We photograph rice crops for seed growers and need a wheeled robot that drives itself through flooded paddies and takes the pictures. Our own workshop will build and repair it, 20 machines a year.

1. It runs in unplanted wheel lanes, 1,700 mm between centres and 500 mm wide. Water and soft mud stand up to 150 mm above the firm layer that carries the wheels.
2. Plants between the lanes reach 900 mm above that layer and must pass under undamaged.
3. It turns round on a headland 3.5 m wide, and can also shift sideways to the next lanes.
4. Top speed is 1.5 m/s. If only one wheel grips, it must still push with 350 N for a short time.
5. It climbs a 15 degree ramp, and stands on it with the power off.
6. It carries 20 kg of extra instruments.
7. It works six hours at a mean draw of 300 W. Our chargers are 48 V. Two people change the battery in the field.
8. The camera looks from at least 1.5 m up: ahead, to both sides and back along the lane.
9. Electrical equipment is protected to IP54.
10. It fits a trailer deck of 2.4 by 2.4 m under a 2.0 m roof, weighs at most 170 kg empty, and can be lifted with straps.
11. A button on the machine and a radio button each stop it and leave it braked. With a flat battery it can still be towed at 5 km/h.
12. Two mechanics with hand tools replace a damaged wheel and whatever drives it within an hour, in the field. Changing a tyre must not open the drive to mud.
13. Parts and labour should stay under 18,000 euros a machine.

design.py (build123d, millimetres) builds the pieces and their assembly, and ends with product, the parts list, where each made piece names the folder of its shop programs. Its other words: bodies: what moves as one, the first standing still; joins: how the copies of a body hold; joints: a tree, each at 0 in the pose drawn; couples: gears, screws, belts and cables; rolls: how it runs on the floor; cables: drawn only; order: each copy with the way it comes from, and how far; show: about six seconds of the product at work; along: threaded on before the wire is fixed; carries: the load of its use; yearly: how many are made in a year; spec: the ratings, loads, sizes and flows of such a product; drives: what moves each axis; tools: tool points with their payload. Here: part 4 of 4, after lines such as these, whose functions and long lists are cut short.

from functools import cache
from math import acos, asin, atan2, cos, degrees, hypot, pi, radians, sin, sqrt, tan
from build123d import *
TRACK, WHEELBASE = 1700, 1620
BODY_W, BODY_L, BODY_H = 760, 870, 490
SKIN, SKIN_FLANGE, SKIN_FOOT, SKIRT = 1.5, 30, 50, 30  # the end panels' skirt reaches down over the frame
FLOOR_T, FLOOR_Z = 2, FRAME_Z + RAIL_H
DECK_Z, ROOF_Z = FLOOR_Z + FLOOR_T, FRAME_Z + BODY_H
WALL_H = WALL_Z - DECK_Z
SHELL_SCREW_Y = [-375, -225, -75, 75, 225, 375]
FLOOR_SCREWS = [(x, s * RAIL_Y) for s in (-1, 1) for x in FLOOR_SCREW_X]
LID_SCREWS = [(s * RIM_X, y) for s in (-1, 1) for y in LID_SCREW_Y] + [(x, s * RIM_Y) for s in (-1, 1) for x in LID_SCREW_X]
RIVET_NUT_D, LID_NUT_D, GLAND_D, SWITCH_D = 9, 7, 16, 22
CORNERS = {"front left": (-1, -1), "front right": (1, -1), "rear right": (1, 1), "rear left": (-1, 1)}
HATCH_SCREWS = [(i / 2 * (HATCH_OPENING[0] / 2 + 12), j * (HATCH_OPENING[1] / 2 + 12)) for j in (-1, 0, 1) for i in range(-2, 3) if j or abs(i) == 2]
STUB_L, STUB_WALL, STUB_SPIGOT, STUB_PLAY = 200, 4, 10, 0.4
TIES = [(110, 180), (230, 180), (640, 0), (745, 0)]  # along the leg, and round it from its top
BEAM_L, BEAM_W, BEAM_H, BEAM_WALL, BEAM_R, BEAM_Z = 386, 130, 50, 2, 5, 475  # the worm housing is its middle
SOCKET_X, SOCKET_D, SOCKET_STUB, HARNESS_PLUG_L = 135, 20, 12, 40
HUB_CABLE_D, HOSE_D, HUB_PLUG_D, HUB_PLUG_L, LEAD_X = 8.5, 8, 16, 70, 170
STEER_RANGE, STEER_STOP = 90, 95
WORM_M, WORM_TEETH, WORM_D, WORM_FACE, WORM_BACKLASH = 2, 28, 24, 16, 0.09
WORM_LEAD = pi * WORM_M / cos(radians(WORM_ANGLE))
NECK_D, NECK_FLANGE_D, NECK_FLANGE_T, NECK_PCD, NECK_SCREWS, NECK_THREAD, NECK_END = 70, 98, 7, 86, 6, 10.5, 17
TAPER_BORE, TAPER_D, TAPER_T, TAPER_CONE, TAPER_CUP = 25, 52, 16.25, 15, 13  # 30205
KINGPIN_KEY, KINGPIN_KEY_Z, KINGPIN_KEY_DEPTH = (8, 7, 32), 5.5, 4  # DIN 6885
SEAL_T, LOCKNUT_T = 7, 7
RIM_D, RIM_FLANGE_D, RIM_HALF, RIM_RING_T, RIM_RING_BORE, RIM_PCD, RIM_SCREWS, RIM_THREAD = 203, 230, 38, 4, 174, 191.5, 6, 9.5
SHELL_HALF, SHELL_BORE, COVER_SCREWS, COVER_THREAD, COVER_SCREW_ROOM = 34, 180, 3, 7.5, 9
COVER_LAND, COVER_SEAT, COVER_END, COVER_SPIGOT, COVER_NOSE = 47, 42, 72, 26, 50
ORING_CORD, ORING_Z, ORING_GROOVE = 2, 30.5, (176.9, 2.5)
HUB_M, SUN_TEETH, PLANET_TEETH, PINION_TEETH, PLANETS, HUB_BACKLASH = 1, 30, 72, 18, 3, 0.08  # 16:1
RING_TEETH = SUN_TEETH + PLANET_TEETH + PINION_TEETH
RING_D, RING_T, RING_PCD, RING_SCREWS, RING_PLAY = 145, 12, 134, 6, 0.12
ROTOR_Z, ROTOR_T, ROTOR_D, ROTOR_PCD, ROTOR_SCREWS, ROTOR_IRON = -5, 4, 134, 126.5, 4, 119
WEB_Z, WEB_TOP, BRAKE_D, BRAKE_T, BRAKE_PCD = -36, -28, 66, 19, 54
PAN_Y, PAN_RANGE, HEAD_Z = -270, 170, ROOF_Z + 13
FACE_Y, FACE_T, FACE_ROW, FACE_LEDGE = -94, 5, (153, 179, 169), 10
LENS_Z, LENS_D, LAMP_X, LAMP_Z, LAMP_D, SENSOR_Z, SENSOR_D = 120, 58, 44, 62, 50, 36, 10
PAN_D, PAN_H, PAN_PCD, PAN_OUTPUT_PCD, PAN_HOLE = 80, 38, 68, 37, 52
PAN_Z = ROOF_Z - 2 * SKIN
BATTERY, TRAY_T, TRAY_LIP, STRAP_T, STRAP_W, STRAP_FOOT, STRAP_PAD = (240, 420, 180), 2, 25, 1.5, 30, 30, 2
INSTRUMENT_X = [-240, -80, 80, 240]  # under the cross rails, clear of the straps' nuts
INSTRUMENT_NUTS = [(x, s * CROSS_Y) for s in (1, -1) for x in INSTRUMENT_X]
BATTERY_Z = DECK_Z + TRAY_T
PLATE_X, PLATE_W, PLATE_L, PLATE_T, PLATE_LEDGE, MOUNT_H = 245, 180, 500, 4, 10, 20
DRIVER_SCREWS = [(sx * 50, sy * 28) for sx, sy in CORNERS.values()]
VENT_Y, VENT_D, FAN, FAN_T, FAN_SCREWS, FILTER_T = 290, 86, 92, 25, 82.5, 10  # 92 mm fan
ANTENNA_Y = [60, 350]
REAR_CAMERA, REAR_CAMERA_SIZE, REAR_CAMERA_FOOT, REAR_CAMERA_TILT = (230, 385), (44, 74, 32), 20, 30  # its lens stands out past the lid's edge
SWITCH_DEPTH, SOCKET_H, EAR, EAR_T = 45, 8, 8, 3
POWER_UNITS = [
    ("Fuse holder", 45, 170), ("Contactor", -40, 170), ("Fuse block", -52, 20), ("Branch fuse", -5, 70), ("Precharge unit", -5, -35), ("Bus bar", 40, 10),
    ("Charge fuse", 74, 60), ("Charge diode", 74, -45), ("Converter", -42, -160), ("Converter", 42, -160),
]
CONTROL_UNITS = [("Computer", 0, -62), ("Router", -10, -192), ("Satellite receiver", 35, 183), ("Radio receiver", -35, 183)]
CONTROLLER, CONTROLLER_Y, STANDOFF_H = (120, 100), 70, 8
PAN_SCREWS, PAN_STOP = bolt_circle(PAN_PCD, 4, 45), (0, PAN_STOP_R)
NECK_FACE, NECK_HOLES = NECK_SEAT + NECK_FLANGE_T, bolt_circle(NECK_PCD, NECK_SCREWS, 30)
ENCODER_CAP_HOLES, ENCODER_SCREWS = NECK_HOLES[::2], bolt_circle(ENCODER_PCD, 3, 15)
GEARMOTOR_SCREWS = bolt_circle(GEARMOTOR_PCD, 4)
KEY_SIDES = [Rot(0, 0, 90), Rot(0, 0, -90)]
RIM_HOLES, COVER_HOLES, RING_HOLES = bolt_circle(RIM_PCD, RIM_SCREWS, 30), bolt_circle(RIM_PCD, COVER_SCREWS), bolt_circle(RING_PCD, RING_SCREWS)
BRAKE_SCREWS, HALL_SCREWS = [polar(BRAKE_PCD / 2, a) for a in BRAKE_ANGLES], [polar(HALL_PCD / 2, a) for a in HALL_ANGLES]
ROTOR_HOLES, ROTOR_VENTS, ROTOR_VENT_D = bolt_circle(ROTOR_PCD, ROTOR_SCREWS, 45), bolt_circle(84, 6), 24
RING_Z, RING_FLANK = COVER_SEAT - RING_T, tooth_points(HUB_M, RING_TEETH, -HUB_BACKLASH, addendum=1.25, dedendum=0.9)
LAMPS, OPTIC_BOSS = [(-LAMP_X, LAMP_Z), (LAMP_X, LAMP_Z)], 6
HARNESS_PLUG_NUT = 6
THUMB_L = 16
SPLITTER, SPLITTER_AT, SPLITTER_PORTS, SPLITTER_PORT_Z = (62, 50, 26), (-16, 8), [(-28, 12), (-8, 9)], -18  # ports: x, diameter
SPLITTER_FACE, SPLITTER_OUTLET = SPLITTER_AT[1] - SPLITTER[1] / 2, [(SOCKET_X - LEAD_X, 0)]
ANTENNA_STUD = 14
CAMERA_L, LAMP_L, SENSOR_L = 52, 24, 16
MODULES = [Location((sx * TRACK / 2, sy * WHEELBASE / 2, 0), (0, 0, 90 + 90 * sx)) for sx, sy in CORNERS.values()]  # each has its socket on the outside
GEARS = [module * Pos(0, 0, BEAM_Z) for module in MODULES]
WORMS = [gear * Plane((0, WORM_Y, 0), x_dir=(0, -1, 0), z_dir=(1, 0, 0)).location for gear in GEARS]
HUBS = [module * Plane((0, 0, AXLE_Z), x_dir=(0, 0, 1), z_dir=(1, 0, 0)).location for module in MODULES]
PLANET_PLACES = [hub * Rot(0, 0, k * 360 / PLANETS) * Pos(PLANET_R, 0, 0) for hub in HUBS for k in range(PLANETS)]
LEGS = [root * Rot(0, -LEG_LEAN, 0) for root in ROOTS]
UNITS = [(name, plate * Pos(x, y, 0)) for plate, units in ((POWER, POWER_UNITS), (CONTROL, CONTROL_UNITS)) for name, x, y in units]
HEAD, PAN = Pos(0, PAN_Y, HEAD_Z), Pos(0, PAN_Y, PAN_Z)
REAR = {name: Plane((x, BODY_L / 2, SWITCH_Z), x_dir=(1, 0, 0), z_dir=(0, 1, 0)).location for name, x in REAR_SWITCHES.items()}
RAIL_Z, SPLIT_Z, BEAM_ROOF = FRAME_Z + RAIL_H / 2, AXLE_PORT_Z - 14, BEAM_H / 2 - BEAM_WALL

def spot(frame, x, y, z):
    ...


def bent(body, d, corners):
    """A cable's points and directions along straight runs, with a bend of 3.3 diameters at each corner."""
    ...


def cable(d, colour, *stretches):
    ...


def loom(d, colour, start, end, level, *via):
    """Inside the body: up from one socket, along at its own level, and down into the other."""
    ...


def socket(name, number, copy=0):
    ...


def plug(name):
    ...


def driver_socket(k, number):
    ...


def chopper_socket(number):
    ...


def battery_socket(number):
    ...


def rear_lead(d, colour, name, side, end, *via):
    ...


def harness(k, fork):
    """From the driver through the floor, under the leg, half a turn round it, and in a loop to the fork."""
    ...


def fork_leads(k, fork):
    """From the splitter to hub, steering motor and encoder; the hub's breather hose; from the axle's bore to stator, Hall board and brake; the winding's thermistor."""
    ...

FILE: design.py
def head_lead(d, x, y, z, length, end, level):
    """From the back of an optic down through the pan axis, free to twist, and on to its socket."""
    back, axis = FACE_Y + OPTIC_BOSS + length, Vector(*y, 0) + HEAD.position
    start = spot(HEAD, x, back, z)
    turn = [spot(HEAD, x, y[1], z)] if x else []
    upper = bent("head", d, [start, *turn, axis + (0, 0, z), axis + (0, 0, PAN_Z - PAN_H - HEAD_Z - 5)])
    lower = bent("frame", d, [Vector(axis.X, axis.Y, level + 30), Vector(axis.X, axis.Y, level), Vector(end.X, end.Y, level), end])
    return cable(d, "grey", upper, lower)


def from_lid(d, colour, start, end, level):
    return cable(d, colour, bent("frame", d, [start, Vector(start.X, start.Y, level), Vector(end.X, end.Y, level), end]))


LOW, HIGH, LANE_X, LANE_Y = DECK_Z + 115, BATTERY_Z + BATTERY[2] + 45, BATTERY[0] / 2 + 25, BATTERY[1] / 2 + 30
PLUS, MINUS = (lambda n: socket("Fuse block", n)), (lambda n: socket("Bus bar", n))
ROUND_FRONT = [(-LANE_X, -LANE_Y), (LANE_X, -LANE_Y)]  # nothing crosses behind the battery, which goes out through the hatch
BODY_CABLES = [
    loom(8, "red", battery_socket(0), socket("Fuse holder", 1), HIGH),
    rear_lead(8, "red", "Isolator", 5, socket("Fuse holder", 0)),
    rear_lead(8, "red", "Isolator", -5, socket("Contactor", 0)),
    loom(8, "red", socket("Contactor", 1), PLUS(6), LOW),
    loom(8, "black", battery_socket(1), MINUS(5), HIGH),
    loom(7, "orange", battery_socket(2), socket("Charge fuse", 0), HIGH + 12),
    loom(7, "orange", socket("Charge fuse", 1), socket("Charge diode", 0), LOW - 25),
    rear_lead(7, "orange", "Charge port", 0, socket("Charge diode", 1)),
    loom(5, "red", PLUS(0), driver_socket(0, 0), LOW, (-LANE_X, -100), (-LANE_X, -LANE_Y)),
    loom(5, "red", PLUS(1), driver_socket(1, 0), LOW + 18, (-LANE_X, -80), (-LANE_X, -LANE_Y), (40, -LANE_Y)),
    loom(5, "red", PLUS(4), driver_socket(2, 0), LOW + 54, (-LANE_X, 10), *ROUND_FRONT, (LANE_X, LANE_Y)),
    loom(5, "red", PLUS(5), driver_socket(3, 0), LOW + 12, (-240, 70), (-240, LANE_Y)),
    loom(5, "black", MINUS(1), driver_socket(0, 1), LOW + 6, (-LANE_X, -100), (-LANE_X, -LANE_Y)),
    loom(5, "black", MINUS(2), driver_socket(1, 1), LOW + 24, (-LANE_X, -80), (-LANE_X, -LANE_Y), (70, -LANE_Y)),
    loom(5, "black", MINUS(6), driver_socket(2, 1), LOW + 60, (-LANE_X, 30), *ROUND_FRONT, (LANE_X, LANE_Y)),
    loom(5, "black", MINUS(7), driver_socket(3, 1), LOW + 6, (-LANE_X - 10, 110), (-LANE_X - 10, LANE_Y)),
    loom(5, "red", PLUS(2), chopper_socket(0), LOW + 90, (-LANE_X - 30, -120), (-LANE_X - 30, -LANE_Y)),
    loom(5, "black", MINUS(0), chopper_socket(1), LOW + 84, (-LANE_X - 15, -130), (-LANE_X - 15, -LANE_Y)),
    loom(5, "red", socket("Contactor", 3), socket("Branch fuse", 0), LOW - 8, (-330, 135), (-315, 112)),
    *[loom(3, "red", socket("Branch fuse", 1 + n), socket("Converter", 0, n), LOW - 12 - 16 * n, (-272 + 42 * n, 25), (-272 + 42 * n, -70)) for n in (0, 1)],
    loom(3, "red", socket("Branch fuse", 3), socket("Precharge unit", 0), LOW - 38),
    loom(3, "red", socket("Precharge unit", 1), socket("Contactor", 4), LOW - 16, (-280, -10), (-280, 100)),
    *[loom(3, "black", MINUS(4 - n), socket("Converter", 1, n), LOW - 20, (-225 + 35 * n, -20 - 10 * n)) for n in (0, 1)],
    loom(5, "orange", socket("Converter", 2, 0), plug("supply"), LOW + 36, (-LANE_X - 60, -LANE_Y), (LANE_X, -LANE_Y), (LANE_X, 0)),
    loom(4, "orange", socket("Converter", 2, 1), socket("Computer", 1), LOW + 42, *ROUND_FRONT, (LANE_X, -110)),
    loom(4, "orange", socket("Converter", 3, 1), socket("Router", 2), LOW + 48, (-LANE_X - 20, -LANE_Y), (LANE_X, -LANE_Y)),
    loom(5, "yellow", socket("Contactor", 2), plug("coil"), LOW + 66, (-LANE_X, 110), *ROUND_FRONT, (LANE_X, 30)),
    loom(3, "yellow", socket("Precharge unit", 2), plug("precharge"), LOW + 72, (-LANE_X, -110), *ROUND_FRONT, (LANE_X, 50)),
    rear_lead(4, "yellow", "Stop button", 0, plug("stop"), (LANE_X, LANE_Y)),
    rear_lead(5, "yellow", "Release switch", 0, plug("release")),
    rear_lead(4, "orange", "Release socket", 0, plug("outside"), (LANE_X + 120, 100)),
    loom(4, "yellow", socket("Radio receiver", 0), plug("radio"), LOW - 30),
    loom(3, "black", Vector(FAN / 2 - 4, 25 - VENT_Y, DECK_Z + FAN_T), plug("fan"), LOW - 8, (LANE_X, -LANE_Y), (LANE_X, 60)),
    loom(5, "violet", plug("front left"), driver_socket(0, 2), LOW + 30, (LANE_X, -10), (LANE_X, -LANE_Y - 12), (-100, -LANE_Y - 12)),
    loom(5, "violet", plug("front right"), driver_socket(1, 2), LOW, (260, -10), (260, -LANE_Y), (LANE_X + 25, -LANE_Y - 40)),
    loom(5, "violet", plug("rear right"), driver_socket(2, 2), LOW, (255, 160), (255, LANE_Y - 20), (LANE_X + 25, LANE_Y + 30)),
    loom(5, "violet", plug("rear left"), driver_socket(3, 2), LOW + 78, (LANE_X, 70), *ROUND_FRONT[::-1], (-LANE_X, LANE_Y)),
    loom(4, "grey", plug("computer"), socket("Computer", 2), LOW - 10),
    loom(5, "blue", socket("Computer", 3), socket("Router", 1), LOW - 10),
    loom(4, "grey", socket("Satellite receiver", 2), socket("Computer", 0), LOW + 12, (320, 120), (320, 10)),
    *[from_lid(3, "black", Vector(0, y, ROOF_Z - ANTENNA_STUD), socket("Satellite receiver", n), ROOF_Z - 60) for n, y in enumerate(ANTENNA_Y)],
    *[from_lid(3, "black", Vector(4, y, ROOF_Z - ANTENNA_STUD), end, ROOF_Z - 45) for y, end in zip(ANTENNA_Y, (socket("Router", 3), socket("Radio receiver", 1)))],
    from_lid(5, "violet", spot(PAN, 32, 0, -PAN_H - SOCKET_H), plug("pan"), HIGH + 60),
    from_lid(5, "grey", Vector(*REAR_CAMERA, ROOF_Z - ANTENNA_STUD), socket("Router", 4), ROOF_Z - 38),
    head_lead(5.5, 0, (0, 5), LENS_Z, CAMERA_L, socket("Router", 0), HIGH + 30),
    *[head_lead(4, x, (x / 8, -2), z, LAMP_L, plug("lamps") + (0, x / 20 - 2, 0), HIGH + 10 + x / 20) for x, z in LAMPS],
    head_lead(2.5, 0, (0, -6), SENSOR_Z, SENSOR_L - FACE_T - OPTIC_BOSS, plug("lamps") + (0, 4, 0), HIGH),
]


# ---------------------------------------------------------------- product
def made(*names, material, finish):
    return {name: {"folder": name.lower().replace(" ", "_"), "material": material, "finish": finish} for name in names}


def bought(what, finish, material, grams, **more):
    return {"bought": what, "finish": finish, "material": material, "grams": grams, **more}


def standard(sizes, **more):
    return {name: {"bought": size, **more} for name, size in sizes.items()}


def thread(d, pitch, points, z0, z1, male=False):
    return [{"male": male, "d": d, "pitch": pitch, "from": [x, y, z0], "to": [x, y, z1]} for x, y in points]


def of(name, k, count=1):
    """The copies of a piece that belong to corner (or planet) k."""
    return [f"{name}-{k * count + n + 1}" for n in range(count)]


def every(name, count):
    return of(name, 0, count)


def way(frame, x, y, z):
    return spot(frame, x, y, z) - frame.position


def put(copies, direction=None, travel=60):
    return {"put": copies} if direction is None else {"put": copies, "from": direction, "travel": travel}


def group(name, *steps):
    return {"group": name, "steps": list(steps)}


def pair(name, n):
    return [f"{name} inner-{n}", f"{name} outer-{n}"]


AXIS, UP, DOWN = [(0, 0)], [0, 0, 1], [0, 0, -1]
BLACK, WHITE = "#1c1f21 paint", "#e4e9e6 paint"
STEEL, ALU, SHEET = "structural steel S355", "aluminium 6061-T6", "aluminium 5052-H32"
WORM_SET = "matched worm gear set, module 2, 28:1, centres 40.1: hardened and ground shaft worm, throated CuSn12Ni wheel, ends and hub finished to order"
HUB_MOTOR = "frameless outrunner motor 134 x 20, 48 V 300 W, 2.5 N m rated, 5 N m peak, class H, with a 10k NTC thermistor in its winding"
GEARMOTOR = "brushless motor 42 mm, 48 V 200 W, IP65, with 27:1 gearhead, 5.5 N m at 280 rpm"
CASSETTE = "multi-lip cassette seal for mud, 20 x 35 x 10, with its own hardened sleeve"
PIECES = {
    **made("Side rail", "End rail", "Cross rail", "Corner pad", "Leg flange", "Leg stub", "Leg tube", "Left foot", "Right foot", material=STEEL, finish=BLACK),
    **made("Fork beam", "Bulkhead", "Beam end", "Fork arm", "Axle stay", material=STEEL, finish=BLACK),
    **made("Axle clamp", material=STEEL, finish="zinc steel"),
    **made("Battery strap", material="stainless steel 304", finish="stainless steel"),
    **made("Side panel", "Front panel", "Rear panel", "Sill", "Hatch frame", "Drip rail", "Hatch", "Lid", "Lid stiffener", material=SHEET, finish=WHITE),
    **made("Floor", "Beam cover", material=SHEET, finish=BLACK),
    **made("Battery tray", "Power plate", "Control plate", "Rim ring", material=SHEET, finish="aluminium"),
    **made("Lid gasket", "Hatch gasket", "Beam gasket", "Face gasket", "Strap pad", material="foam", finish="black foam"),
    **made("Controller board", "Encoder board", "Hall board", material="FR4", finish="green plastic"),
    **made("Kingpin", "Axle", material="alloy steel 42CrMo4", finish="nickel"),
    **made("Sun gear", "Planet pinion", "Planet wheel", material="alloy steel 42CrMo4", finish="steel"),
    **made("Axle sleeve", material="stainless steel 303", finish="stainless steel"),
    **made("Worm housing", "Steering neck", "Encoder cap", material=ALU, finish=BLACK),
    **made("Turntable", material=ALU, finish="black anodised aluminium"),
    **made("Worm cap", "Motor adapter", "Grease sump", "Stator carrier", "Rotor disc", "Hub shell", "Hub partition", "Gear cover", "Motor cover", "Seal guard", material=ALU, finish="aluminium"),
    **made("Planet carrier", material="aluminium 7075-T6", finish="aluminium"),
    **made("Head shell", material="PA12", finish="#f2f3ee paint"),
    **made("Head face", material="PA12", finish="#b9bbb0 paint"),
    **made("Shell plate", material=SHEET, finish="aluminium"),
    **standard({  # out in the weather
        "Lid screw": "ISO7380 M5x16", "Lid spacer": "ISO7089 M5", "Filter screw": "ISO4762 M4x20", "Fan screw": "ISO4762 M4x45", "Driver screw": "ISO7380 M4x10", "Mount screw": "ISO7380 M6x8", "Leg bolt": "ISO4762 M10x20",
        "Clamp screw": "ISO4762 M8x35", "Neck screw": "ISO7380 M6x16", "Ring screw": "ISO7380 M5x16", "Rim screw": "ISO7380 M5x16", "Cover screw": "ISO7380 M4x10",
        "Stop pin": "ISO2338 6x18", "Pan pin": "ISO2338 4x12", "Pan stop": "ISO4762 M4x12", "Beam dowel": "ISO2338 6x12", "Beam side screw": "ISO4762 M6x16", "Beam cover screw": "ISO7380 M5x16",
        "Pan screw": "ISO7380 M4x10", "Head screw": "ISO7380 M5x12", "Face screw": "ISO7380 M4x12", "Chopper screw": "ISO7380 M4x12",
    }, material="stainless steel 304", finish="stainless steel"),
    **standard({
        "Shell screw": "ISO4762 M6x20", "Strap screw": "ISO4762 M6x16", "Filter nut": "ISO10511 M4", "Plate screw": "ISO7380 M6x10", "Unit screw": "ISO7380 M4x8",
        "Floor screw": "ISO7380 M6x16", "Pan stop nut": "ISO10511 M4", "Chopper nut": "ISO10511 M4", "Beam screw": "ISO4762 M8x16", "Sump screw": "ISO7380 M3x8", "Kingpin dowel": "ISO2338 6x16",
        "Kingpin screw": "ISO4762 M12x30",  # class 10.9, at 100 N m
        "Controller screw": "ISO7380 M3x6", "Floor gland": "GLAND M16", "Encoder screw": "ISO7380 M3x5", "Cap screw": "ISO4762 M4x12", "Adapter screw": "ISO4762 M4x30",
        "Gearmotor screw": "ISO4762 M4x16", "Brake screw": "ISO7380 M3x14", "Hall screw": "ISO7380 M3x8", "Rotor screw": "ISO7380 M3x10", "Planet screw": "ISO7380 M4x8",
        "Turntable screw": "ISO4762 M4x45", "Head insert": "INSERT M5x8", "Face insert": "INSERT M4x8", "Optic screw": "TAPPING 2.9x9.5",
        **{f"{name} bearing {ring}": f"BEARING {size}" for name, size in (("Rotor", 6804), ("Gear side", 6004), ("Motor side", 6004)) for ring in ("inner", "outer")},  # all 2RS
    }),
    "Cover O-ring": {"bought": f"ORING 176x{ORING_CORD}", "material": "rubber NBR"},
    "Worm": bought(WORM_SET, "steel", "case-hardening steel 16MnCr5", 255),
    "Worm wheel": bought(WORM_SET, "bronze", "phosphor bronze", 370),
    "Ring gear": bought("internal gear ring, module 1, 120 teeth, 145 x 12, with six M5 holes", "steel", "steel C45", 470, threads=thread(5, 0.8, RING_HOLES, COVER_SEAT, RING_Z)),
    "Planet bearing inner": bought("double-row ball bearing 3001-2RS, 12 x 28 x 12", "steel", "bearing steel 100Cr6", 10),
    "Planet bearing outer": bought("double-row ball bearing 3001-2RS, 12 x 28 x 12", "steel", "bearing steel 100Cr6", 20),
    "Steering bearing cup": bought("tapered roller bearing 30205, 25 x 52 x 16.25", "steel", "bearing steel 100Cr6", 55),
    "Steering bearing cone": bought("tapered roller bearing 30205, 25 x 52 x 16.25", "steel", "bearing steel 100Cr6", 95),
    "Worm bearing inner": bought("angular contact ball bearing 7002 AC, 15 x 32 x 9", "steel", "bearing steel 100Cr6", 10),
    "Worm bearing outer": bought("angular contact ball bearing 7002 AC, 15 x 32 x 9", "steel", "bearing steel 100Cr6", 20),
    "Worm shim": bought("shim ring DIN 988 22 x 32 x 0.5", "steel", "spring steel", 2),
    "Carrier washer": bought("shim ring DIN 988 20 x 26 x 1", "steel", "spring steel", 2),
    "Kingpin shim": bought("bearing shim 25 x 31 x 0.5, chosen from 0.1 to 1", "steel", "spring steel", 1),
    "Leg washer": bought("wedge-locking washer pair M10, 10.7 x 16.6 x 2.5", "zinc steel", "steel C45", 2),
    "Ring seal": bought("bonded sealing washer M5, 5.7 x 10 x 1", "stainless steel", "stainless steel 304", 0.4),
    "Pan seal": bought("bonded sealing washer M4, 4.1 x 7.2 x 1", "stainless steel", "stainless steel 304", 0.2),
    "Lid nut": bought("closed-end flat-head rivet nut M5", "aluminium", SHEET, 2, threads=thread(5, 0.8, AXIS, -5.5, -15)),
    **dict.fromkeys(("Hatch nut", "Beam cover nut", "Instrument nut"), bought("closed-end rivet nut M5 with a seal under its head", "aluminium", SHEET, 2, threads=thread(5, 0.8, AXIS, -5.5, -15))),
    "Hatch screw": bought("knurled thumb screw DIN 464 M5 x 16", "stainless steel", "stainless steel 303", 16, threads=thread(5, 0.8, AXIS, 0, -THUMB_L, True)),
    "Potting": bought("polyurethane potting resin", "black rubber", "TPU", 2),
    "Hub plug": bought("sealed, keyed cable plug with a long M16 coupling sleeve, 11 poles, 60 V 20 A, IP68", "black plastic", "PA6", 22, threads=thread(HUB_PLUG_D, 1, AXIS, 0, -SOCKET_H, True)),
    "Harness plug": bought("sealed, keyed cable plug with M20 coupling nut, 60 V 20 A, IP67", "black plastic", "PA6", 25, threads=thread(SOCKET_D, 1.5, AXIS, 0, HARNESS_PLUG_NUT)),
    "Vent plug": bought("membrane vent plug M20 x 1.5, IP68", "black plastic", "PA6", 5, threads=thread(SOCKET_D, 1.5, AXIS, 0, -8, True)),
    "Socket nut": bought("gland locknut M20 x 1.5", "nickel", "brass C360", 6, threads=thread(SOCKET_D, 1.5, AXIS, 0, 3.5)),
    "Hose nipple": bought("hose nipple M10 for a 6 mm bore, with seal", "nickel", "brass C360", 11, threads=thread(10, 1.5, AXIS, 0, -8, True)),
    "Grease nipple": bought("grease nipple DIN 71412 A M6", "stainless steel", "stainless steel 303", 3, threads=thread(6, 1, AXIS, 0, -5.5, True)),
    "Grease relief": bought("grease relief valve M6, opens at 0.1 to 0.3 bar", "stainless steel", "stainless steel 303", 3, threads=thread(6, 1, AXIS, 0, -5.5, True)),
    "Encoder grommet": bought("split sealing grommet for a 10 mm bore and a 3 mm cable", "black rubber", "rubber EPDM", 1),
    "Cap plug": bought("push-in plug for an 8 mm hole", "black rubber", "rubber NBR", 1),
    "Leg plug": bought("blind grommet for a 25 mm hole", "black rubber", "rubber EPDM", 4),
    "Lead clip": bought("P-clip for 5.4 mm, heat-stabilised", "black plastic", "PA6", 1),
    "Locknut": bought("bearing nut KM5, M25 x 1.5", "steel", "steel C45", 28, threads=thread(TAPER_BORE, 1.5, AXIS, 0, LOCKNUT_T)),
    "Steering seal": bought("double-lip shaft seal DIN 3760, 35 x 52 x 7", "black rubber", "rubber NBR", 12),
    "Gear seal": bought("double-lip shaft seal 35 x 47 x 5", "brown rubber", "rubber FKM", 7),
    "Wear sleeve": bought("hard, plunge-ground wear sleeve for a 35 mm shaft, trimmed to 7", "stainless steel", "stainless steel 420", 2),
    "Hub seal": bought(CASSETTE, "black rubber", "rubber NBR", 12),
    "Hub seal sleeve": bought(CASSETTE, "stainless steel", "stainless steel 420", 14),
    "V-ring": bought("V-ring seal VA-50", "black rubber", "rubber NBR", 5),
    "Kingpin key": bought("parallel key DIN 6885 A 8 x 7 x 32", "steel", "steel C45", 13),
    "Axle key": bought("parallel key DIN 6885 A 6 x 6 x 28", "steel", "steel C45", 8),
    "Planet washer": bought("large washer ISO 7093 M4", "zinc steel", "mild steel S235", 1),
    "Shell washer": bought("large washer ISO 7093 M6", "zinc steel", "mild steel S235", 3),
    "Rivet nut": bought("flush rivet nut M6", "zinc steel", "mild steel S235", 4, threads=thread(6, 1, AXIS, 0, -13)),
    "Antenna nut": bought("gland locknut M16 x 1.5", "nickel", "brass C360", 8, threads=thread(GLAND_D, 1.5, AXIS, 0, 5)),
    "Rear camera nut": bought("gland locknut M16 x 1.5", "nickel", "brass C360", 8, threads=thread(GLAND_D, 1.5, AXIS, 0, 5)),
    "Gland nut": bought("gland locknut M16 x 1.5", "nickel", "brass C360", 8, threads=thread(GLAND_D, 1.5, AXIS, 0, 5)),
    "Panel nut": bought("panel nut M22 x 1", "nickel", "brass C360", 10, threads=thread(SWITCH_D, 1, AXIS, 0, 5)),
    "Standoff": bought("hexagon spacer M3 x 8, male-female", "brass", "brass C360", 2, threads=thread(3, 0.5, AXIS, 0, -5, True) + thread(3, 0.5, AXIS, STANDOFF_H, STANDOFF_H - 6)),
    "Rubber mount": bought("rubber mount 20 x 20, M6 female both ends", "black rubber", "rubber NR", 16, threads=thread(6, 1, AXIS, 0, 6.8) + thread(6, 1, AXIS, MOUNT_H, MOUNT_H - 6.8)),
    "Drain valve": bought("push-in duckbill drain valve for an 8 mm hole", "black rubber", "rubber EPDM", 1),
    "Cable tie": bought("cable tie 300 x 7.6, UV-stable", "black plastic", "PA6", 4, flexible=True),
    "Fork tie": bought("cable tie 200 x 7.6, UV-stable", "black plastic", "PA6", 3, flexible=True),
    "Tyre": bought("lugged flat-free tyre with a cellular core, 400 x 90 for an 8 inch rim", "#2b2e30 rubber", "rubber NR", 2600),
    "Hub stator": bought(HUB_MOTOR, "copper", "electrical steel M270-35A", 850),
    "Hub rotor": bought(HUB_MOTOR, "steel", "mild steel S235", 740, threads=thread(3, 0.5, ROTOR_HOLES, ROTOR_Z, ROTOR_Z - 9)),
    "Brake body": bought("spring-applied hollow brake 66 x 19, 3 N m, 24 V 7 W", "blackened steel", "mild steel S235", 260, threads=thread(3, 0.5, BRAKE_SCREWS, WEB_TOP, WEB_TOP + 8)),
    "Brake disc": bought("spring-applied hollow brake 66 x 19, 3 N m, 24 V 7 W", "brown plastic", "phenolic laminate", 10),
    "Steering motor": bought(GEARMOTOR, "steel", "mild steel S235", 760, threads=thread(4, 0.7, GEARMOTOR_SCREWS, 0, 8)),
    "Steering motor shaft": bought(GEARMOTOR, "steel", "steel C45", 23),
    "Encoder magnet": bought("encoder magnet 10 x 5, N42, diametral, in an aluminium carrier 16 x 6", "aluminium", ALU, 5),
    "Splitter": bought("sealed junction box with an M20 inlet socket and three keyed sockets, 60 V 20 A", "black plastic", "PA6", 90,
                       threads=thread(SOCKET_D, 1.5, AXIS, 0, SOCKET_STUB, True) + thread(HUB_PLUG_D, 1, SPLITTER_OUTLET, -SPLITTER[2], SOCKET_H - SPLITTER[2])),
    "Pan actuator": bought("hollow-shaft servo actuator with absolute encoder, 24 V 15 W, 1 N m, CAN", "black anodised aluminium", ALU, 330, threads=thread(4, 0.7, PAN_SCREWS, 0, -10)),
    "Pan output": bought("hollow-shaft servo actuator with absolute encoder, 24 V 15 W, 1 N m, CAN", "aluminium", ALU, 120),
    "Camera": bought("network camera module with zoom lens, PoE 5 W", "black plastic", ALU, 220),
    "Rear camera": bought("fixed network camera, PoE 5 W, view 110 x 60 degrees, tilted 30 degrees down, with gasket and hollow M16 stud, IP67", "black plastic", ALU, 150,
                          threads=thread(GLAND_D, 1.5, AXIS, 0, -ANTENNA_STUD, True)),
    "Lamp": bought("infrared LED lamp module 24 V 3 W", "black plastic", ALU, 50),
    "Light sensor": bought("daylight sensor 10 mm, 5 V", "#4a4d48 plastic", "PC", 3),
    "Lens window": bought("coated glass window 57 x 2", "#15171a glass", "glass", 13),
    "Lamp window": bought("infrared filter glass 49 x 2", "#15171a glass", "glass", 9),
    "Antenna": bought("low-profile satellite, 4G and radio antenna with gasket, M16 stud, IP67", "white plastic", "ASA", 110, threads=thread(GLAND_D, 1.5, AXIS, 0, -ANTENNA_STUD, True)),
    "Isolator": bought("battery isolator switch 60 V 100 A, sealed", "black plastic", "PA6-GF30 V0", 130, threads=thread(SWITCH_D, 1, AXIS, 0, -14, True)),
    "Stop button": bought("emergency stop button 22 mm, normally closed, 24 V 6 A, IP65", "red plastic", "PA6-GF30 V0", 50, threads=thread(SWITCH_D, 1, AXIS, 0, -14, True)),
    "Charge port": bought("capped charging socket 60 V 20 A, IP67", "black plastic", "PA6-GF30 V0", 40, threads=thread(SWITCH_D, 1, AXIS, 0, -14, True)),
    "Release switch": bought("spring-return (hold-to-run) key switch 22 mm, one changeover and one normally closed contact, 24 V 6 A, IP65", "black plastic", "PA6-GF30 V0", 50, threads=thread(SWITCH_D, 1, AXIS, 0, -14, True)),
    "Release socket": bought("capped two-pole socket 24 V 5 A, IP67, keyed unlike the charging socket", "black plastic", "PA6-GF30 V0", 35, threads=thread(SWITCH_D, 1, AXIS, 0, -14, True)),
    "Fan": bought("fan 92 x 25, 24 V 3 W", "black plastic", "PBT-GF30 V0", 100),
    "Air filter": bought("fan filter housing 92 mm", "black plastic", "ABS", 32),
    "Filter mat": bought("open-cell air filter mat 92 x 6, IP54", "grey foam", "foam", 2),
    "Fan guard": bought("wire finger guard 92 mm", "chrome", "mild steel S235", 28),
    "Bushing": bought("sealing grommet for a 20 mm hole and an 8 mm hose", "black rubber", "rubber EPDM", 3),
    "Plug bushing": bought("sealing grommet for a 20 mm hole and a 16 mm plug", "black rubber", "rubber EPDM", 2),
    "Motor driver": bought("dual-channel brushless motor driver 60 V, 2 x 20 A, CAN, with a separate logic supply 24 V 3 W, enable input and through terminals for a brake", "blue anodised aluminium", ALU, 350, threads=thread(4, 0.7, DRIVER_SCREWS, 0, 10)),
    "Battery": bought("LiFePO4 battery pack 48 V 40 Ah, 15 cells, with BMS protection, thermistor and two handles", "#274a7a plastic", "ABS V0", 20000),
    "Fuse holder": bought("fuse holder with 60 A 80 V fuse", "red plastic", "PA6-GF30 V0", 70),
    "Contactor": bought("DC contactor 60 V 100 A, coil 24 V 3 W, with auxiliary contact", "black plastic", "PA6-GF30 V0", 320),
    "Fuse block": bought("covered fuse block, six ways, 58 V, with five 25 A fuses", "black plastic", "PA6-GF30 V0", 170),
    "Branch fuse": bought("fuse holder, three ways, 58 V, with 5 A fuses", "black plastic", "PA6-GF30 V0", 35),
    "Precharge unit": bought("precharge module 60 V: relay with 24 V 1 W coil, and 15 ohm 50 W resistor", "aluminium", ALU, 80),
    "Brake chopper": bought("self-powered brake chopper, on at 57 V, with a 3.3 ohm resistor for 1 kW over 10 s", "aluminium", ALU, 400),
    "Charge fuse": bought("fuse holder with 25 A 58 V fuse", "red plastic", "PA6-GF30 V0", 30),
    "Charge diode": bought("ideal-diode module 80 V 30 A", "aluminium", ALU, 50),
    "Bus bar": bought("covered bus bar, eight ways, 100 A", "grey plastic", "PA6-GF30 V0", 160),
    "Converter 24 V": bought("short-proof DC-DC converter 48 V to 24 V, 5 A", "aluminium", ALU, 290),
    "Converter 12 V": bought("short-proof DC-DC converter 48 V to 12 V, 8 A", "aluminium", ALU, 290),
    "Computer": bought("fanless navigation computer with inertial unit, 12 V 30 W", "black anodised aluminium", ALU, 900),
    "Router": bought("4G router with PoE network switch, five ports, 12 V 17 W", "grey plastic", ALU, 200),
    "Satellite receiver": bought("dual-antenna RTK receiver, USB 5 V 2 W", "aluminium", ALU, 90),
    "Radio receiver": bought("remote-control receiver with radio stop contact, 24 V 1 W", "yellow plastic", "ABS", 70),
}

HOUSING_SCREWS = len(NECK_HOLES + ENCODER_CAP_HOLES)


def corner_bodies(k, name):
    some = lambda **counts: [copy for piece, count in counts.items() for copy in of(piece.replace("_", " "), k, count)]
    planets = {f"{name} planet {n + 1}": [f"{piece}-{PLANETS * k + n + 1}" for piece in ("Planet pinion", "Planet wheel", "Planet bearing inner", "Planet washer", "Planet screw")] for n in range(PLANETS)}
    return {
        f"{name} fork": some(
            Fork_beam=2, Bulkhead=2, Beam_dowel=4, Beam_screw=8, Beam_side_screw=4, Fork_arm=2, Axle_stay=2, Axle_clamp=2, Clamp_screw=4, Splitter=1, Vent_plug=1, Socket_nut=2, Harness_plug=1,
            Beam_end=2, Beam_cover_nut=4, Beam_gasket=2, Beam_cover=2, Beam_cover_screw=4, Drain_valve=2, Bushing=1, Plug_bushing=1, Grease_relief=1, Grease_sump=1, Sump_screw=4, Encoder_grommet=1,
            Hub_plug=1, Fork_tie=2, Steering_bearing_cup=2, Steering_seal=1, Worm_housing=1, Grease_nipple=1, Worm_shim=2, Steering_neck=1, Encoder_cap=1, Neck_screw=HOUSING_SCREWS, Encoder_board=1,
            Encoder_screw=3, Worm_bearing_outer=2, Worm_cap=1, Cap_plug=1, Cap_screw=4, Motor_adapter=1, Adapter_screw=4, Steering_motor=1, Gearmotor_screw=4, Axle=1, Axle_sleeve=1, Axle_key=2,
            Hose_nipple=1, Carrier_washer=2, Potting=1, Stator_carrier=1, Hub_stator=1, Brake_body=1, Brake_screw=3, Hall_board=1, Lead_clip=1, Hall_screw=3, Rotor_bearing_inner=2, Planet_carrier=1,
            Planet_bearing_outer=PLANETS, Gear_side_bearing_inner=1, Motor_side_bearing_inner=1, Hub_seal_sleeve=2, Seal_guard=2),
        f"{name} worm": some(Worm=1, Worm_bearing_inner=2, Steering_motor_shaft=1),
        f"{name} wheel": some(
            Tyre=1, Hub_shell=1, Gear_cover=1, Motor_cover=1, Cover_screw=2 * COVER_SCREWS, Rim_ring=2, Rim_screw=2 * RIM_SCREWS, Ring_gear=1, Ring_screw=RING_SCREWS, Ring_seal=RING_SCREWS,
            Gear_side_bearing_outer=1, Motor_side_bearing_outer=1, Hub_seal=2, Hub_partition=1, Gear_seal=1) + of("Cover O-ring", k, 2),
        f"{name} rotor": some(Rotor_disc=1, Hub_rotor=1, Rotor_screw=ROTOR_SCREWS, Sun_gear=1, Wear_sleeve=1, Rotor_bearing_outer=2, Brake_disc=1),
        **planets,
    }


def foot(k):
    return f"{'Right' if k % 2 else 'Left'} foot-{k // 2 + 1}"


def corner_joins(k):
    n = k + 1
    beams, bulkheads, ends, arms, stays = [of(piece, k, 2) for piece in ("Fork beam", "Bulkhead", "Beam end", "Fork arm", "Axle stay")]
    cups, cones, seals = [of(piece, k, 2) for piece in ("Steering bearing cup", "Steering bearing cone", "Hub seal")]
    pressed = [
        (f"Stop pin-{n}", f"Kingpin-{n}"), (f"Kingpin dowel-{n}", f"Kingpin-{n}"), (cups[0], f"Steering neck-{n}"), (cups[1], f"Worm housing-{n}"), (cones[0], f"Kingpin-{n}"),
        *[(dowel, f"Worm housing-{n}") for dowel in of("Beam dowel", k, 4)], (f"Steering seal-{n}", f"Steering neck-{n}"), (seals[0], f"Gear cover-{n}"), (seals[1], f"Motor cover-{n}"),
        *[(ring, f"Axle-{n}") for ring in of("Hub seal sleeve", k, 2) + of("Seal guard", k, 2)],
        (f"Stator carrier-{n}", f"Axle-{n}"), (f"Sun gear-{n}", f"Rotor disc-{n}"), (f"Tyre-{n}", f"Hub shell-{n}"), *[(ring, f"Worm-{n}") for ring in of("Worm bearing inner", k, 2)],
        (f"Wear sleeve-{n}", f"Rotor disc-{n}"), (f"Gear seal-{n}", f"Hub partition-{n}"),
        # the partition and the hub's outer rings also get retaining compound, which seals the one and holds the others when warm
        (f"Hub partition-{n}", f"Hub shell-{n}"), (f"Gear side bearing outer-{n}", f"Gear cover-{n}"), (f"Motor side bearing outer-{n}", f"Motor cover-{n}"),
        *[(ring, f"Rotor disc-{n}") for ring in of("Rotor bearing outer", k, 2)], *[(ring, f"Planet carrier-{n}") for ring in of("Planet bearing outer", k, PLANETS)],
        # plugs hold by ribs and lips, which are drawn flush
        *zip(of("Drain valve", k, 2), beams), (f"Bushing-{n}", beams[0]), (f"Plug bushing-{n}", beams[1]), (f"Encoder grommet-{n}", f"Worm housing-{n}"),
        (f"Cap plug-{n}", f"Worm cap-{n}"), (f"Leg plug-{n}", f"Leg tube-{n}"),
    ]
    glued = [
        (f"Encoder magnet-{n}", f"Kingpin-{n}"), (f"Hub stator-{n}", f"Stator carrier-{n}"), *zip(of("Beam gasket", k, 2), of("Beam cover", k, 2)),
        *[(ring, f"Axle-{n}") for ring in [*of("Rotor bearing inner", k, 2), f"Planet carrier-{n}"]],  # retaining compound
        (f"Potting-{n}", f"Axle-{n}"),  # the resin also fills the bore round the bared strands, short of the ports
        *[(piece, f"Worm housing-{n}") for piece in [f"Steering neck-{n}", f"Grease sump-{n}", f"Encoder cap-{n}", f"Worm cap-{n}", f"Motor adapter-{n}", *bulkheads]],  # flange sealant that stays soft
        # thread locker; every other screw in a tapped hole of hub, steering gear and body gets it too
        (f"Locknut-{n}", f"Kingpin-{n}"), *zip(of("Planet screw", k, PLANETS), of("Planet pinion", k, PLANETS)),
    ]
    welded = [  # MIG fillets and butts, closed all round
        (f"Leg stub-{n}", f"Leg flange-{n}"), (f"Leg tube-{n}", f"Leg stub-{n}"),  # both through the full wall, and their toes are ground; the mitre is bevelled for it
        (f"Leg tube-{n}", foot(k)), *zip(bulkheads, beams), *zip(ends, beams), *zip(arms, beams), *zip(arms, stays),
        (f"Corner pad-{n}", f"Side rail-{1 + (k in (0, 3))}"), (f"Corner pad-{n}", f"End rail-{1 + (k < 2)}"),
    ]
    tied = [*[(tie, f"Leg {'stub' if along < STUB_L else 'tube'}-{n}") for tie, (along, _) in zip(of("Cable tie", k, len(TIES)), TIES)], *zip(of("Fork tie", k, 2), arms)]
    crimped = [(nut, end) for side, end in enumerate(ends) for nut in of("Beam cover nut", 2 * k + side, 2)]
    return [[*two, how] for how, pairs in (("press", pressed), ("glue", glued), ("weld", welded), ("tie", tied), ("crimp", crimped)) for two in pairs]


def corner_joints(k, name):
    hinge = lambda joint, parent, child, frame, **more: {"name": f"{name} {joint}", "type": "hinge", "on": parent, "moves": f"{name} {child}", "at": frame.position, **more}
    fork, across = f"{name} fork", [1, 0, 0]
    return [
        hinge("steering", "frame", "fork", GEARS[k], axis=UP, range=[-STEER_RANGE, STEER_RANGE]),  # the collar meets the stop pin 5 degrees further on
        hinge("worm", fork, "worm", WORMS[k], axis=way(WORMS[k], *UP)),
        hinge("wheel", fork, "wheel", HUBS[k], axis=across),
        hinge("rotor", fork, "rotor", HUBS[k], axis=across),
        *[hinge(f"planet {n + 1}", fork, f"planet {n + 1}", PLANET_PLACES[PLANETS * k + n], axis=across) for n in range(PLANETS)],
    ]


def corner_couples(k, name):  # the motors drive worm and rotor; the ratios are counted back from steering and wheel
    return [
        {"follows": f"{name} worm", "drive": f"{name} steering", "ratio": -WORM_TEETH, "between": [f"Worm-{k + 1}", f"Worm wheel-{k + 1}"]},
        *[{"follows": f"{name} planet {n + 1}", "drive": f"{name} wheel", "ratio": RING_TEETH / PINION_TEETH, "between": [pinion, f"Ring gear-{k + 1}"]} for n, pinion in enumerate(of("Planet pinion", k, PLANETS))],
        {"follows": f"{name} rotor", "drive": f"{name} planet 1", "ratio": -PLANET_TEETH / SUN_TEETH, "between": [f"Sun gear-{k + 1}", f"Planet wheel-{PLANETS * k + 1}"]},
    ]


def hub_steps(k):
    n, out, back = k + 1, way(HUBS[k], *UP), way(HUBS[k], *DOWN)
    o_rings, planets = of("Cover O-ring", k, 2), range(PLANETS * k + 1, PLANETS * n + 1)
    sides = lambda piece, count, travel=60: [put(of(piece, 2 * k + side, count), direction, travel) for side, direction in enumerate((out, back))]
    return [
        group(f"stator {n}", put([f"Stator carrier-{n}"]), put([f"Hub stator-{n}"], out), put([f"Brake body-{n}", f"Brake disc-{n}"], out), put(of("Brake screw", k, 3), back),
              put([f"Hall board-{n}", f"Lead clip-{n}"], back), put(of("Hall screw", k, 3), back)),
        group(f"rotor {n}", put([f"Rotor disc-{n}"]), put([f"Sun gear-{n}"], out), put([f"Wear sleeve-{n}"], out), put(pair("Rotor bearing", 2 * n - 1), back),
              put(pair("Rotor bearing", 2 * n), back), put([f"Hub rotor-{n}"], back), put(of("Rotor screw", k, ROTOR_SCREWS), out)),
        group(f"planets {n}", put([f"Planet carrier-{n}"]), *[put(pair("Planet bearing", p), out) for p in planets], put(of("Planet pinion", k, PLANETS), out),
              *[put(of(piece, k, PLANETS), back) for piece in ("Planet wheel", "Planet washer", "Planet screw")]),
        group(f"gear cover {n}", put([f"Gear cover-{n}"]), put(pair("Gear side bearing", n), back), put([f"Ring gear-{n}"], back), put(of("Ring seal", k, RING_SCREWS), out),
              put(of("Ring screw", k, RING_SCREWS), out), put(o_rings[:1], back)),
        group(f"motor cover {n}", put([f"Motor cover-{n}"]), put(pair("Motor side bearing", n), out), put(o_rings[1:], out)),
        group(f"hub shell {n}", put([f"Hub shell-{n}"]), put([f"Hub partition-{n}"], back), put([f"Gear seal-{n}"], back)),
        group(f"hub {n}", put([f"Axle-{n}"]), put([f"@stator {n}"], back, 110), {"put": [f"Potting-{n}"], "in_place": "poured"}, put([f"@rotor {n}"], out, 140), put([f"Axle sleeve-{n}"], out, 120),
              *[put([key], way(HUBS[k] * side, 1, 0, 0), 20) for key, side in zip(of("Axle key", k, 2), KEY_SIDES)], put([f"@motor cover {n}"], back, 80), put([f"@hub shell {n}"], out, 140),
              put([f"@planets {n}"], out, 110), put([f"Carrier washer-{2 * n - 1}"], out), put([f"@gear cover {n}"], out, 80), put([f"Carrier washer-{2 * n}"], out), *sides("Cover screw", COVER_SCREWS),
              *[put([f"Hub seal-{2 * k + side}", f"Hub seal sleeve-{2 * k + side}"], direction) for side, direction in ((1, out), (2, back))], *sides("Seal guard", 1), put([f"Hose nipple-{n}"], out),
              put([f"Tyre-{n}"], out, 170), *sides("Rim ring", 1, 90), *sides("Rim screw", RIM_SCREWS)),
    ]


def module_steps(k):
    n, right, left = k + 1, way(MODULES[k], 1, 0, 0), way(MODULES[k], -1, 0, 0)
    neck_screws, nuts, halves = of("Neck screw", k, HOUSING_SCREWS), of("Socket nut", k, 2), [(2 * n - 1, right), (2 * n, left)]
    sides = lambda piece, count, travel: [put(of(piece, 2 * k + side, count), direction, travel) for side, direction in enumerate((right, left))]
    taper = lambda number: [f"Steering bearing cup-{number}", f"Steering bearing cone-{number}"]
    return [
        group(f"leg {n}", put([f"Leg stub-{n}"]), put([f"Leg flange-{n}"], UP), put([f"Leg tube-{n}"], way(LEGS[k], *DOWN)), put([foot(k)], DOWN)),
        *[group(f"fork half {half}", put([f"Fork beam-{half}"]), put([f"Bulkhead-{half}"], -outward, 20), put([f"Beam end-{half}"], outward, 20), put([f"Fork arm-{half}"], DOWN),
                put([f"Axle stay-{half}"], DOWN), put(of("Beam cover nut", half - 1, 2), outward, 20)) for half, outward in halves],
        *[group(f"beam cover {half}", put([f"Beam cover-{half}"]), put([f"Beam gasket-{half}"], -outward, 20)) for half, outward in halves],
        *hub_steps(k),
        group(f"gearmotor {n}", put([f"Steering motor-{n}", f"Steering motor shaft-{n}"]), put([f"Motor adapter-{n}"], left), put(of("Gearmotor screw", k, 4), left)),
        # the neck stands on the press's table for cup and seal; a sleeve through its lower bore then presses the cone onto the kingpin, so the rollers take no force
        group(f"neck {n}", put([f"Steering neck-{n}"]), put(taper(2 * n - 1), UP), put([f"Steering seal-{n}"], UP)),
        group(f"kingpin {n}", put([f"Kingpin-{n}"]), put([f"Kingpin dowel-{n}"], UP), put([f"Stop pin-{n}"], left), put([f"Encoder magnet-{n}"], DOWN), put([f"@neck {n}"], DOWN, 100),
              put([f"Kingpin shim-{n}"], DOWN, 70), {"put": [f"Kingpin key-{n}"], "path": [(KINGPIN_KEY_DEPTH + 1) * right, [0, 0, -70]]}, put([f"Worm wheel-{n}"], DOWN, 70)),
        group(f"encoder {n}", put([f"Encoder cap-{n}"]), put([f"Encoder board-{n}"], UP), put(of("Encoder screw", k, 3), UP)),
        group(f"worm box {n}", put([f"Worm housing-{n}"]), *sides("Beam dowel", 2, 20), put([f"Grease nipple-{n}", f"Grease relief-{n}"], way(MODULES[k], 0, 1, 0)), put([f"@kingpin {n}"], UP, 70),
              put(neck_screws[:NECK_SCREWS], UP), put(taper(2 * n), DOWN), put([f"Locknut-{n}"], DOWN), {**put([f"Worm-{n}"], right, 110), "lead": WORM_LEAD, "at": WORMS[k].position},
              put(pair("Worm bearing", 2 * n - 1), right), put(pair("Worm bearing", 2 * n), left), *sides("Worm shim", 1, 30), put([f"Worm cap-{n}"], left), put(of("Cap screw", k, 4), left),
              put([f"Cap plug-{n}"], left), put([f"@gearmotor {n}"], right), put(of("Adapter screw", k, 4), right, 140), put([f"Grease sump-{n}"], DOWN), put(of("Sump screw", k, 4), DOWN),
              put([f"@encoder {n}"], DOWN), put(neck_screws[NECK_SCREWS:], DOWN), put([f"Encoder grommet-{n}"], left, 20)),
        group(f"module {n}", put([f"@worm box {n}"]), put([f"@fork half {2 * n - 1}"], right, 140), put([f"@fork half {2 * n}"], left), *sides("Beam screw", 4, 160), *sides("Beam side screw", 2, 30),
              put([f"Vent plug-{n}"], UP), {"put": nuts[:1], "path": [[0, 0, -8], 80 * right]}, {"put": [f"Splitter-{n}"], "path": [[0, 0, (SPLITTER[2] - SOCKET_STUB) / 2 - BEAM_ROOF], 90 * left]}, put(nuts[1:], UP),
              put([f"Bushing-{n}", f"Plug bushing-{n}", *of("Drain valve", k, 2)], DOWN, 15), put([f"@hub {n}"], way(MODULES[k], 0, 1, 0), 280), put(of("Axle clamp", k, 2), UP, 30),
              put(of("Clamp screw", k, 4), DOWN), {"put": [f"Hub plug-{n}"], "path": [[0, 0, -BEAM_H], 40 * right, way(MODULES[k], 0, BEAM_W, 0)]}, {"put": of("Fork tie", k, 2), "in_place": "tied"},
              *[put([f"@beam cover {half}"], outward, 20) for half, outward in halves], *sides("Beam cover screw", 2, 20)),
    ]


def leg_steps(k):
    n = k + 1
    return [put([f"@leg {n}"], DOWN), put(of("Leg washer", k, 4), DOWN, 20), put(of("Leg bolt", k, 4), DOWN, 30), put([f"@module {n}"], DOWN), put([f"Kingpin screw-{n}"], UP, 100),
            put([f"Leg plug-{n}"], way(LEGS[k], 1, 0, 0), 20), put([f"Harness plug-{n}"], UP), {"put": of("Cable tie", k, len(TIES)), "in_place": "tied"}]


FORWARD, BACK = [0, -1, 0], [0, 1, 0]
PANELS = {"Side panel-1": of("Lid nut", 0, 4), "Side panel-2": of("Lid nut", 1, 4), "Front panel-1": of("Lid nut", 4, 2), "Rear panel-1": of("Lid nut", 5, 2)}
RAIL_NUTS = ["Side rail-2"] * 6 + ["Side rail-1"] * 6 + [name for name in ("Cross rail-2", "Cross rail-1", "End rail-2", "End rail-1") for _ in range(2)]
ORDER = [
    *[step for k in range(4) for step in module_steps(k)],
    group("base frame", put(["Side rail-1"]), put(every("End rail", 2), UP), put(["Side rail-2"], UP), put(every("Cross rail", 2), UP), put(every("Corner pad", 4), DOWN)),
    group("front wall", put(["Front panel-1"]), put(["Sill-1"], BACK)),
    group("rear wall", put(["Rear panel-1"]), put(["Hatch frame-1"], FORWARD), put(["Drip rail-1"], BACK)),
    group("shell", put(["@front wall"]), put(["Side panel-1"], [-1, 0, 0]), put(["Side panel-2"], [1, 0, 0]), put(["@rear wall"], BACK), put(every("Lid nut", len(LID_SCREWS)), UP),
          put(every("Hatch nut", len(HATCH_SCREWS)), BACK)),
    group("hatch", put(["Hatch-1"]), put(["Hatch gasket-1"], FORWARD)),
    group("floor", put(["Floor-1"]), put(every("Floor gland", 4), DOWN), put(every("Gland nut", 4), UP), put(["Fan-1"], UP), put(every("Filter mat", 2), DOWN), put(every("Air filter", 2), DOWN),
          put(every("Fan screw", 4) + every("Filter screw", 4), DOWN), put(["Fan guard-1"], UP),
          put(every("Filter nut", 8), UP), put(every("Motor driver", 4), UP), put(every("Driver screw", 16), DOWN), put(every("Rubber mount", 8), UP), put(every("Mount screw", 8), DOWN),
          put(["Brake chopper-1"], UP), put(every("Chopper screw", 2), DOWN), put(every("Chopper nut", 2), UP)),
    group("power", put(["Power plate-1"]), put([*[f"{name}-1" for name, _, _ in POWER_UNITS if name != "Converter"], "Converter 24 V-1", "Converter 12 V-1"], UP),
          put(every("Unit screw", 2 * len(POWER_UNITS)), UP)),
    group("control", put(["Control plate-1"]), put([f"{name}-1" for name, _, _ in CONTROL_UNITS], UP), put(every("Unit screw", 2 * len(UNITS))[2 * len(POWER_UNITS):], UP), put(every("Standoff", 4), UP),
          put(["Controller board-1"], UP), put(every("Controller screw", 4), UP)),
    group("face", put(["Head face-1"]), put(["Lens window-1", *every("Lamp window", 2), "Light sensor-1"], FORWARD), put(["Face gasket-1", "Camera-1", *every("Lamp", 2)], BACK), put(every("Optic screw", 6), BACK)),
    group("turntable", put(["Turntable-1"]), put(["Pan pin-1"], DOWN)),
    group("head", put(["Head shell-1"]), put(every("Head insert", 4), DOWN), put(every("Face insert", 4), FORWARD), put(["@turntable"], DOWN), put(every("Head screw", 4), DOWN), put(["V-ring-1"], DOWN),
          put(["@face"], FORWARD, 110), put(every("Face screw", 4), FORWARD)),
    group("lid", put(["Lid-1"]), put(["Lid stiffener-1"], DOWN), put(["Pan actuator-1", "Pan output-1"], DOWN), put(every("Pan seal", 5), UP), put([*every("Pan screw", 4), "Pan stop-1"], UP),
          put(["Pan stop nut-1"], DOWN), put(["@head"], UP), put(every("Turntable screw", 4), DOWN), put([*every("Antenna", 2), "Rear camera-1"], UP), put([*every("Antenna nut", 2), "Rear camera nut-1"], DOWN)),
    put(["@base frame"]), put(every("Rivet nut", len(RAIL_NUTS)), UP), put(every("Instrument nut", len(INSTRUMENT_NUTS)), DOWN),
    *[step for k in range(4) for step in leg_steps(k)],
    put(["@floor"], UP), put(every("Floor screw", len(FLOOR_SCREWS)), UP), put(["@shell"], UP, 100),
    *[{"put": of(piece, k, len(SHELL_SCREW_Y)), "path": [[0, 0, 30], [-s * SKIN_FLANGE, 0, 0], [0, 0, WALL_H]]}  # past the walls' top flange
      for piece in ("Shell plate", "Shell washer", "Shell screw") for k, s in enumerate((-1, 1))],
    put(["@power", "@control"], UP, 480), put(every("Plate screw", 8), UP), put([f"{name}-1" for name in REAR], BACK), put(every("Panel nut", len(REAR)), FORWARD), put(["Battery tray-1"], UP, 480),
    {"put": ["Battery-1"], "path": [[0, 0, TRAY_LIP + 5], [0, BODY_L / 2 + BATTERY[1] / 2 + 20, 0]]},  # through the hatch
    put(every("Strap pad", 2), UP, 300), put(every("Battery strap", 2), UP, 480), put(every("Strap screw", 4), UP), put(["@hatch"], BACK), put(every("Hatch screw", len(HATCH_SCREWS)), BACK),
    put(["Lid gasket-1"], UP), put(every("Lid spacer", len(LID_SCREWS)), UP), put(["@lid"], UP, 80), put(every("Lid screw", len(LID_SCREWS)), UP),
]

EACH = list(enumerate(CORNERS))
SPOT_TURN = degrees(atan2(WHEELBASE, TRACK))  # every axle points at the robot's middle
steer = lambda angle: {f"{name} steering": angle(*signs) for name, signs in CORNERS.items()}

product = {
    "name": "Wheeled rice paddy field robot",
    "yearly": 20,
    "pieces": PIECES,
    "bodies": {
        "frame": ["Floor-1"],
        "head": ["Pan output-1", "Turntable-1", "Pan pin-1", "V-ring-1", "Head shell-1", "Head face-1", "Face gasket-1", "Lens window-1", "Camera-1", "Light sensor-1", *every("Lamp window", 2), *every("Lamp", 2),
                 *every("Optic screw", 6), *[copy for piece in ("Turntable screw", "Head insert", "Head screw", "Face insert", "Face screw") for copy in every(piece, 4)]],
        **{body: copies for k, name in EACH for body, copies in corner_bodies(k, name).items()},
    },
    "joins": [
        *[[side, other, "weld"] for side in every("Side rail", 2) for other in every("End rail", 2) + every("Cross rail", 2)],  # MIG
        # spot welds; the seams and bend reliefs of shell and lid are filled with sealer before coating
        *[[side, end, "weld"] for side in every("Side panel", 2) for end in ("Front panel-1", "Rear panel-1")], ["Lid stiffener-1", "Lid-1", "weld"],
        ["Sill-1", "Front panel-1", "weld"], ["Hatch frame-1", "Rear panel-1", "weld"], ["Drip rail-1", "Rear panel-1", "weld"],
        *[[seat, "Floor-1", "glue"] for seat in (*every("Side panel", 2), "Sill-1", "Hatch frame-1")], ["Head shell-1", "Turntable-1", "glue"],  # beads of sealant that stays soft
        *[[nut, rail_copy, "crimp"] for nut, rail_copy in zip(every("Rivet nut", len(RAIL_NUTS)), RAIL_NUTS)],
        *[[nut, f"Cross rail-{1 + n // len(INSTRUMENT_X)}", "crimp"] for n, nut in enumerate(every("Instrument nut", len(INSTRUMENT_NUTS)))],
        *[[nut, "Rear panel-1", "crimp"] for nut in every("Hatch nut", len(HATCH_SCREWS))], ["Hatch gasket-1", "Hatch-1", "glue"], ["Pan pin-1", "Turntable-1", "press"],
        *[[nut, panel, "crimp"] for panel, nuts in PANELS.items() for nut in nuts],
        *[[insert, "Head shell-1", "press"] for insert in every("Head insert", 4) + every("Face insert", 4)],  # knurled and set hot
        *[[glass, "Head face-1", "glue"] for glass in ("Lens window-1", "Lamp window-1", "Lamp window-2", "Light sensor-1")],
        *[[pad, strap, "glue"] for pad, strap in zip(every("Strap pad", 2), every("Battery strap", 2))],
        ["Face gasket-1", "Head face-1", "glue"], ["V-ring-1", "Turntable-1", "press"],
        *[join for k, _ in EACH for join in corner_joins(k)],
    ],
    "joints": [
        *[joint for k, name in EACH for joint in corner_joints(k, name)],
        {"name": "head pan", "type": "hinge", "on": "frame", "moves": "head", "at": HEAD.position, "axis": UP, "range": [-PAN_RANGE, PAN_RANGE]},
    ],
    "couples": [couple for k, name in EACH for couple in corner_couples(k, name)],
    "drives": [
        *[{"joint": f"{name} steering", "by": [f"Steering motor-{k + 1}", f"Steering motor shaft-{k + 1}"], "rated": 40, "peak": 80, "speed": 60} for k, name in EACH],
        *[{"joint": f"{name} wheel", "by": [f"Hub stator-{k + 1}", f"Hub rotor-{k + 1}"], "rated": 35, "peak": 70, "speed": 430, "brake": True} for k, name in EACH],
        {"joint": "head pan", "by": ["Pan actuator-1", "Pan output-1"], "rated": 1, "peak": 2, "speed": 30},
    ],
    "rolls": {"along": FORWARD, "wheels": [[f"{name} wheel", f"Tyre-{k + 1}"] for k, name in EACH]},
    "tools": [{"on": "Floor-1", "at": [0, 0, FLOOR_Z], "payload_kg": 20}],  # the payload hangs under the floor's middle, from both cross rails
    "carries": [{"on": every("Cross rail", 2), "newtons": 200}],
    # Rails:
    #   48 V motor bus, 60 A: battery, fuse, isolator, contactor (16 mm2), then a 25 A fuse and 4 mm2 to each driver (15 A hub + 7 A steering at peak).
    #     Before each closing the precharge unit, on a 5 A fuse, fills the drivers' capacitors through 15 ohm (3.7 A at first), until they report 90% over CAN, or for 1 s at most.
    #     Their logic runs from the 24 V rail, so nothing but leakage loads the resistor.
    #     The brake chopper, on its own 25 A fuse, stays on the bus when the contactor is open. It clamps at 57 V, between the full pack's 54.8 and the drivers' 60.
    #   Charging, 20 A: socket, diode (its pins stay dead), 25 A fuse, battery.
    #   24 V, 5 A: converter on a 5 A fuse ahead of the contactor, to the controller board, which feeds fan, lamps, the drivers' logic, radio receiver and the stop loop: 2.9 A.
    #   12 V, 8 A: converter on a 5 A fuse ahead of the contactor, to computer and router; the router feeds both cameras, the computer the satellite receiver.
    # Stop loop, 24 V, 2 A: stop button, radio stop, release switch, a switch that the controller holds on. It feeds contactor coil, precharge relay, the drivers' enable
    #   inputs, the pan actuator and the brakes. The contactor's auxiliary contact tells the controller if it has welded.
    # Towing, at a walk (5 km/h at most): while its key is held, the release switch drops the drives and lifts the brakes, from the 24 V rail or an outside pack on the release socket.
    #   Both supplies reach it only through stop button and radio stop, so either of them, or letting go of the key, applies the brakes. It needs no controller or driver.
    #   Should the robot run away, the motors reach 57 V at 7.7 km/h, and the chopper's 17 A hold it back with 460 N.
    # Each corner: its driver's two channels, Hall and encoder inputs and the brake line go through one harness to the plug on the fork and the splitter under it,
    #   and from there to steering motor, encoder board and, through the hub plug and the axle, to stator (3 x 1.5 mm2), Hall board and brake.
    # A violet cable brings each driver the CAN bus, 24 V for its logic, its enable and the brake line; another takes CAN and the stop loop's 24 V to the pan actuator.
    # Each antenna has two leads: one to the satellite receiver, the other to the router or the radio receiver.
    # The hose on the axle's other end lets the hub breathe into the sealed beam, which has a membrane vent on top and a one-way drain under each half.
    # The steering's zero is taken against the stop pin, and kept in the driver. In the axle's ports the leads wear braided glass sleeves
    # Cables with several cores are drawn as one, and without their service slack
    "cables": [*BODY_CABLES, *[lead for k, name in EACH for lead in (harness(k, f"{name} fork"), *fork_leads(k, f"{name} fork"))]],
    "order": ORDER,
    "show": [
        {"move": {"roll": 700, "head pan": -60}, "seconds": 1.5},
        {"move": {"roll": 1400, "head pan": 120}, "seconds": 2},
        {"move": steer(lambda sx, sy: sx * sy * SPOT_TURN), "seconds": 0.9},
        {"move": {**steer(lambda sx, sy: sx * sy * STEER_RANGE), "head pan": 0}, "seconds": 1},
        {"move": steer(lambda sx, sy: 0), "seconds": 1.5},
    ],
    "spec": {
        "grams": 130000,
        "volts": 48, "watts": 300, "ip": 54, "run_hours": 6,
        "loads": [{"joint": "front left wheel", "newton_metres": 70}, {"joint": "front left steering", "newton_metres": 80}],
    },
}
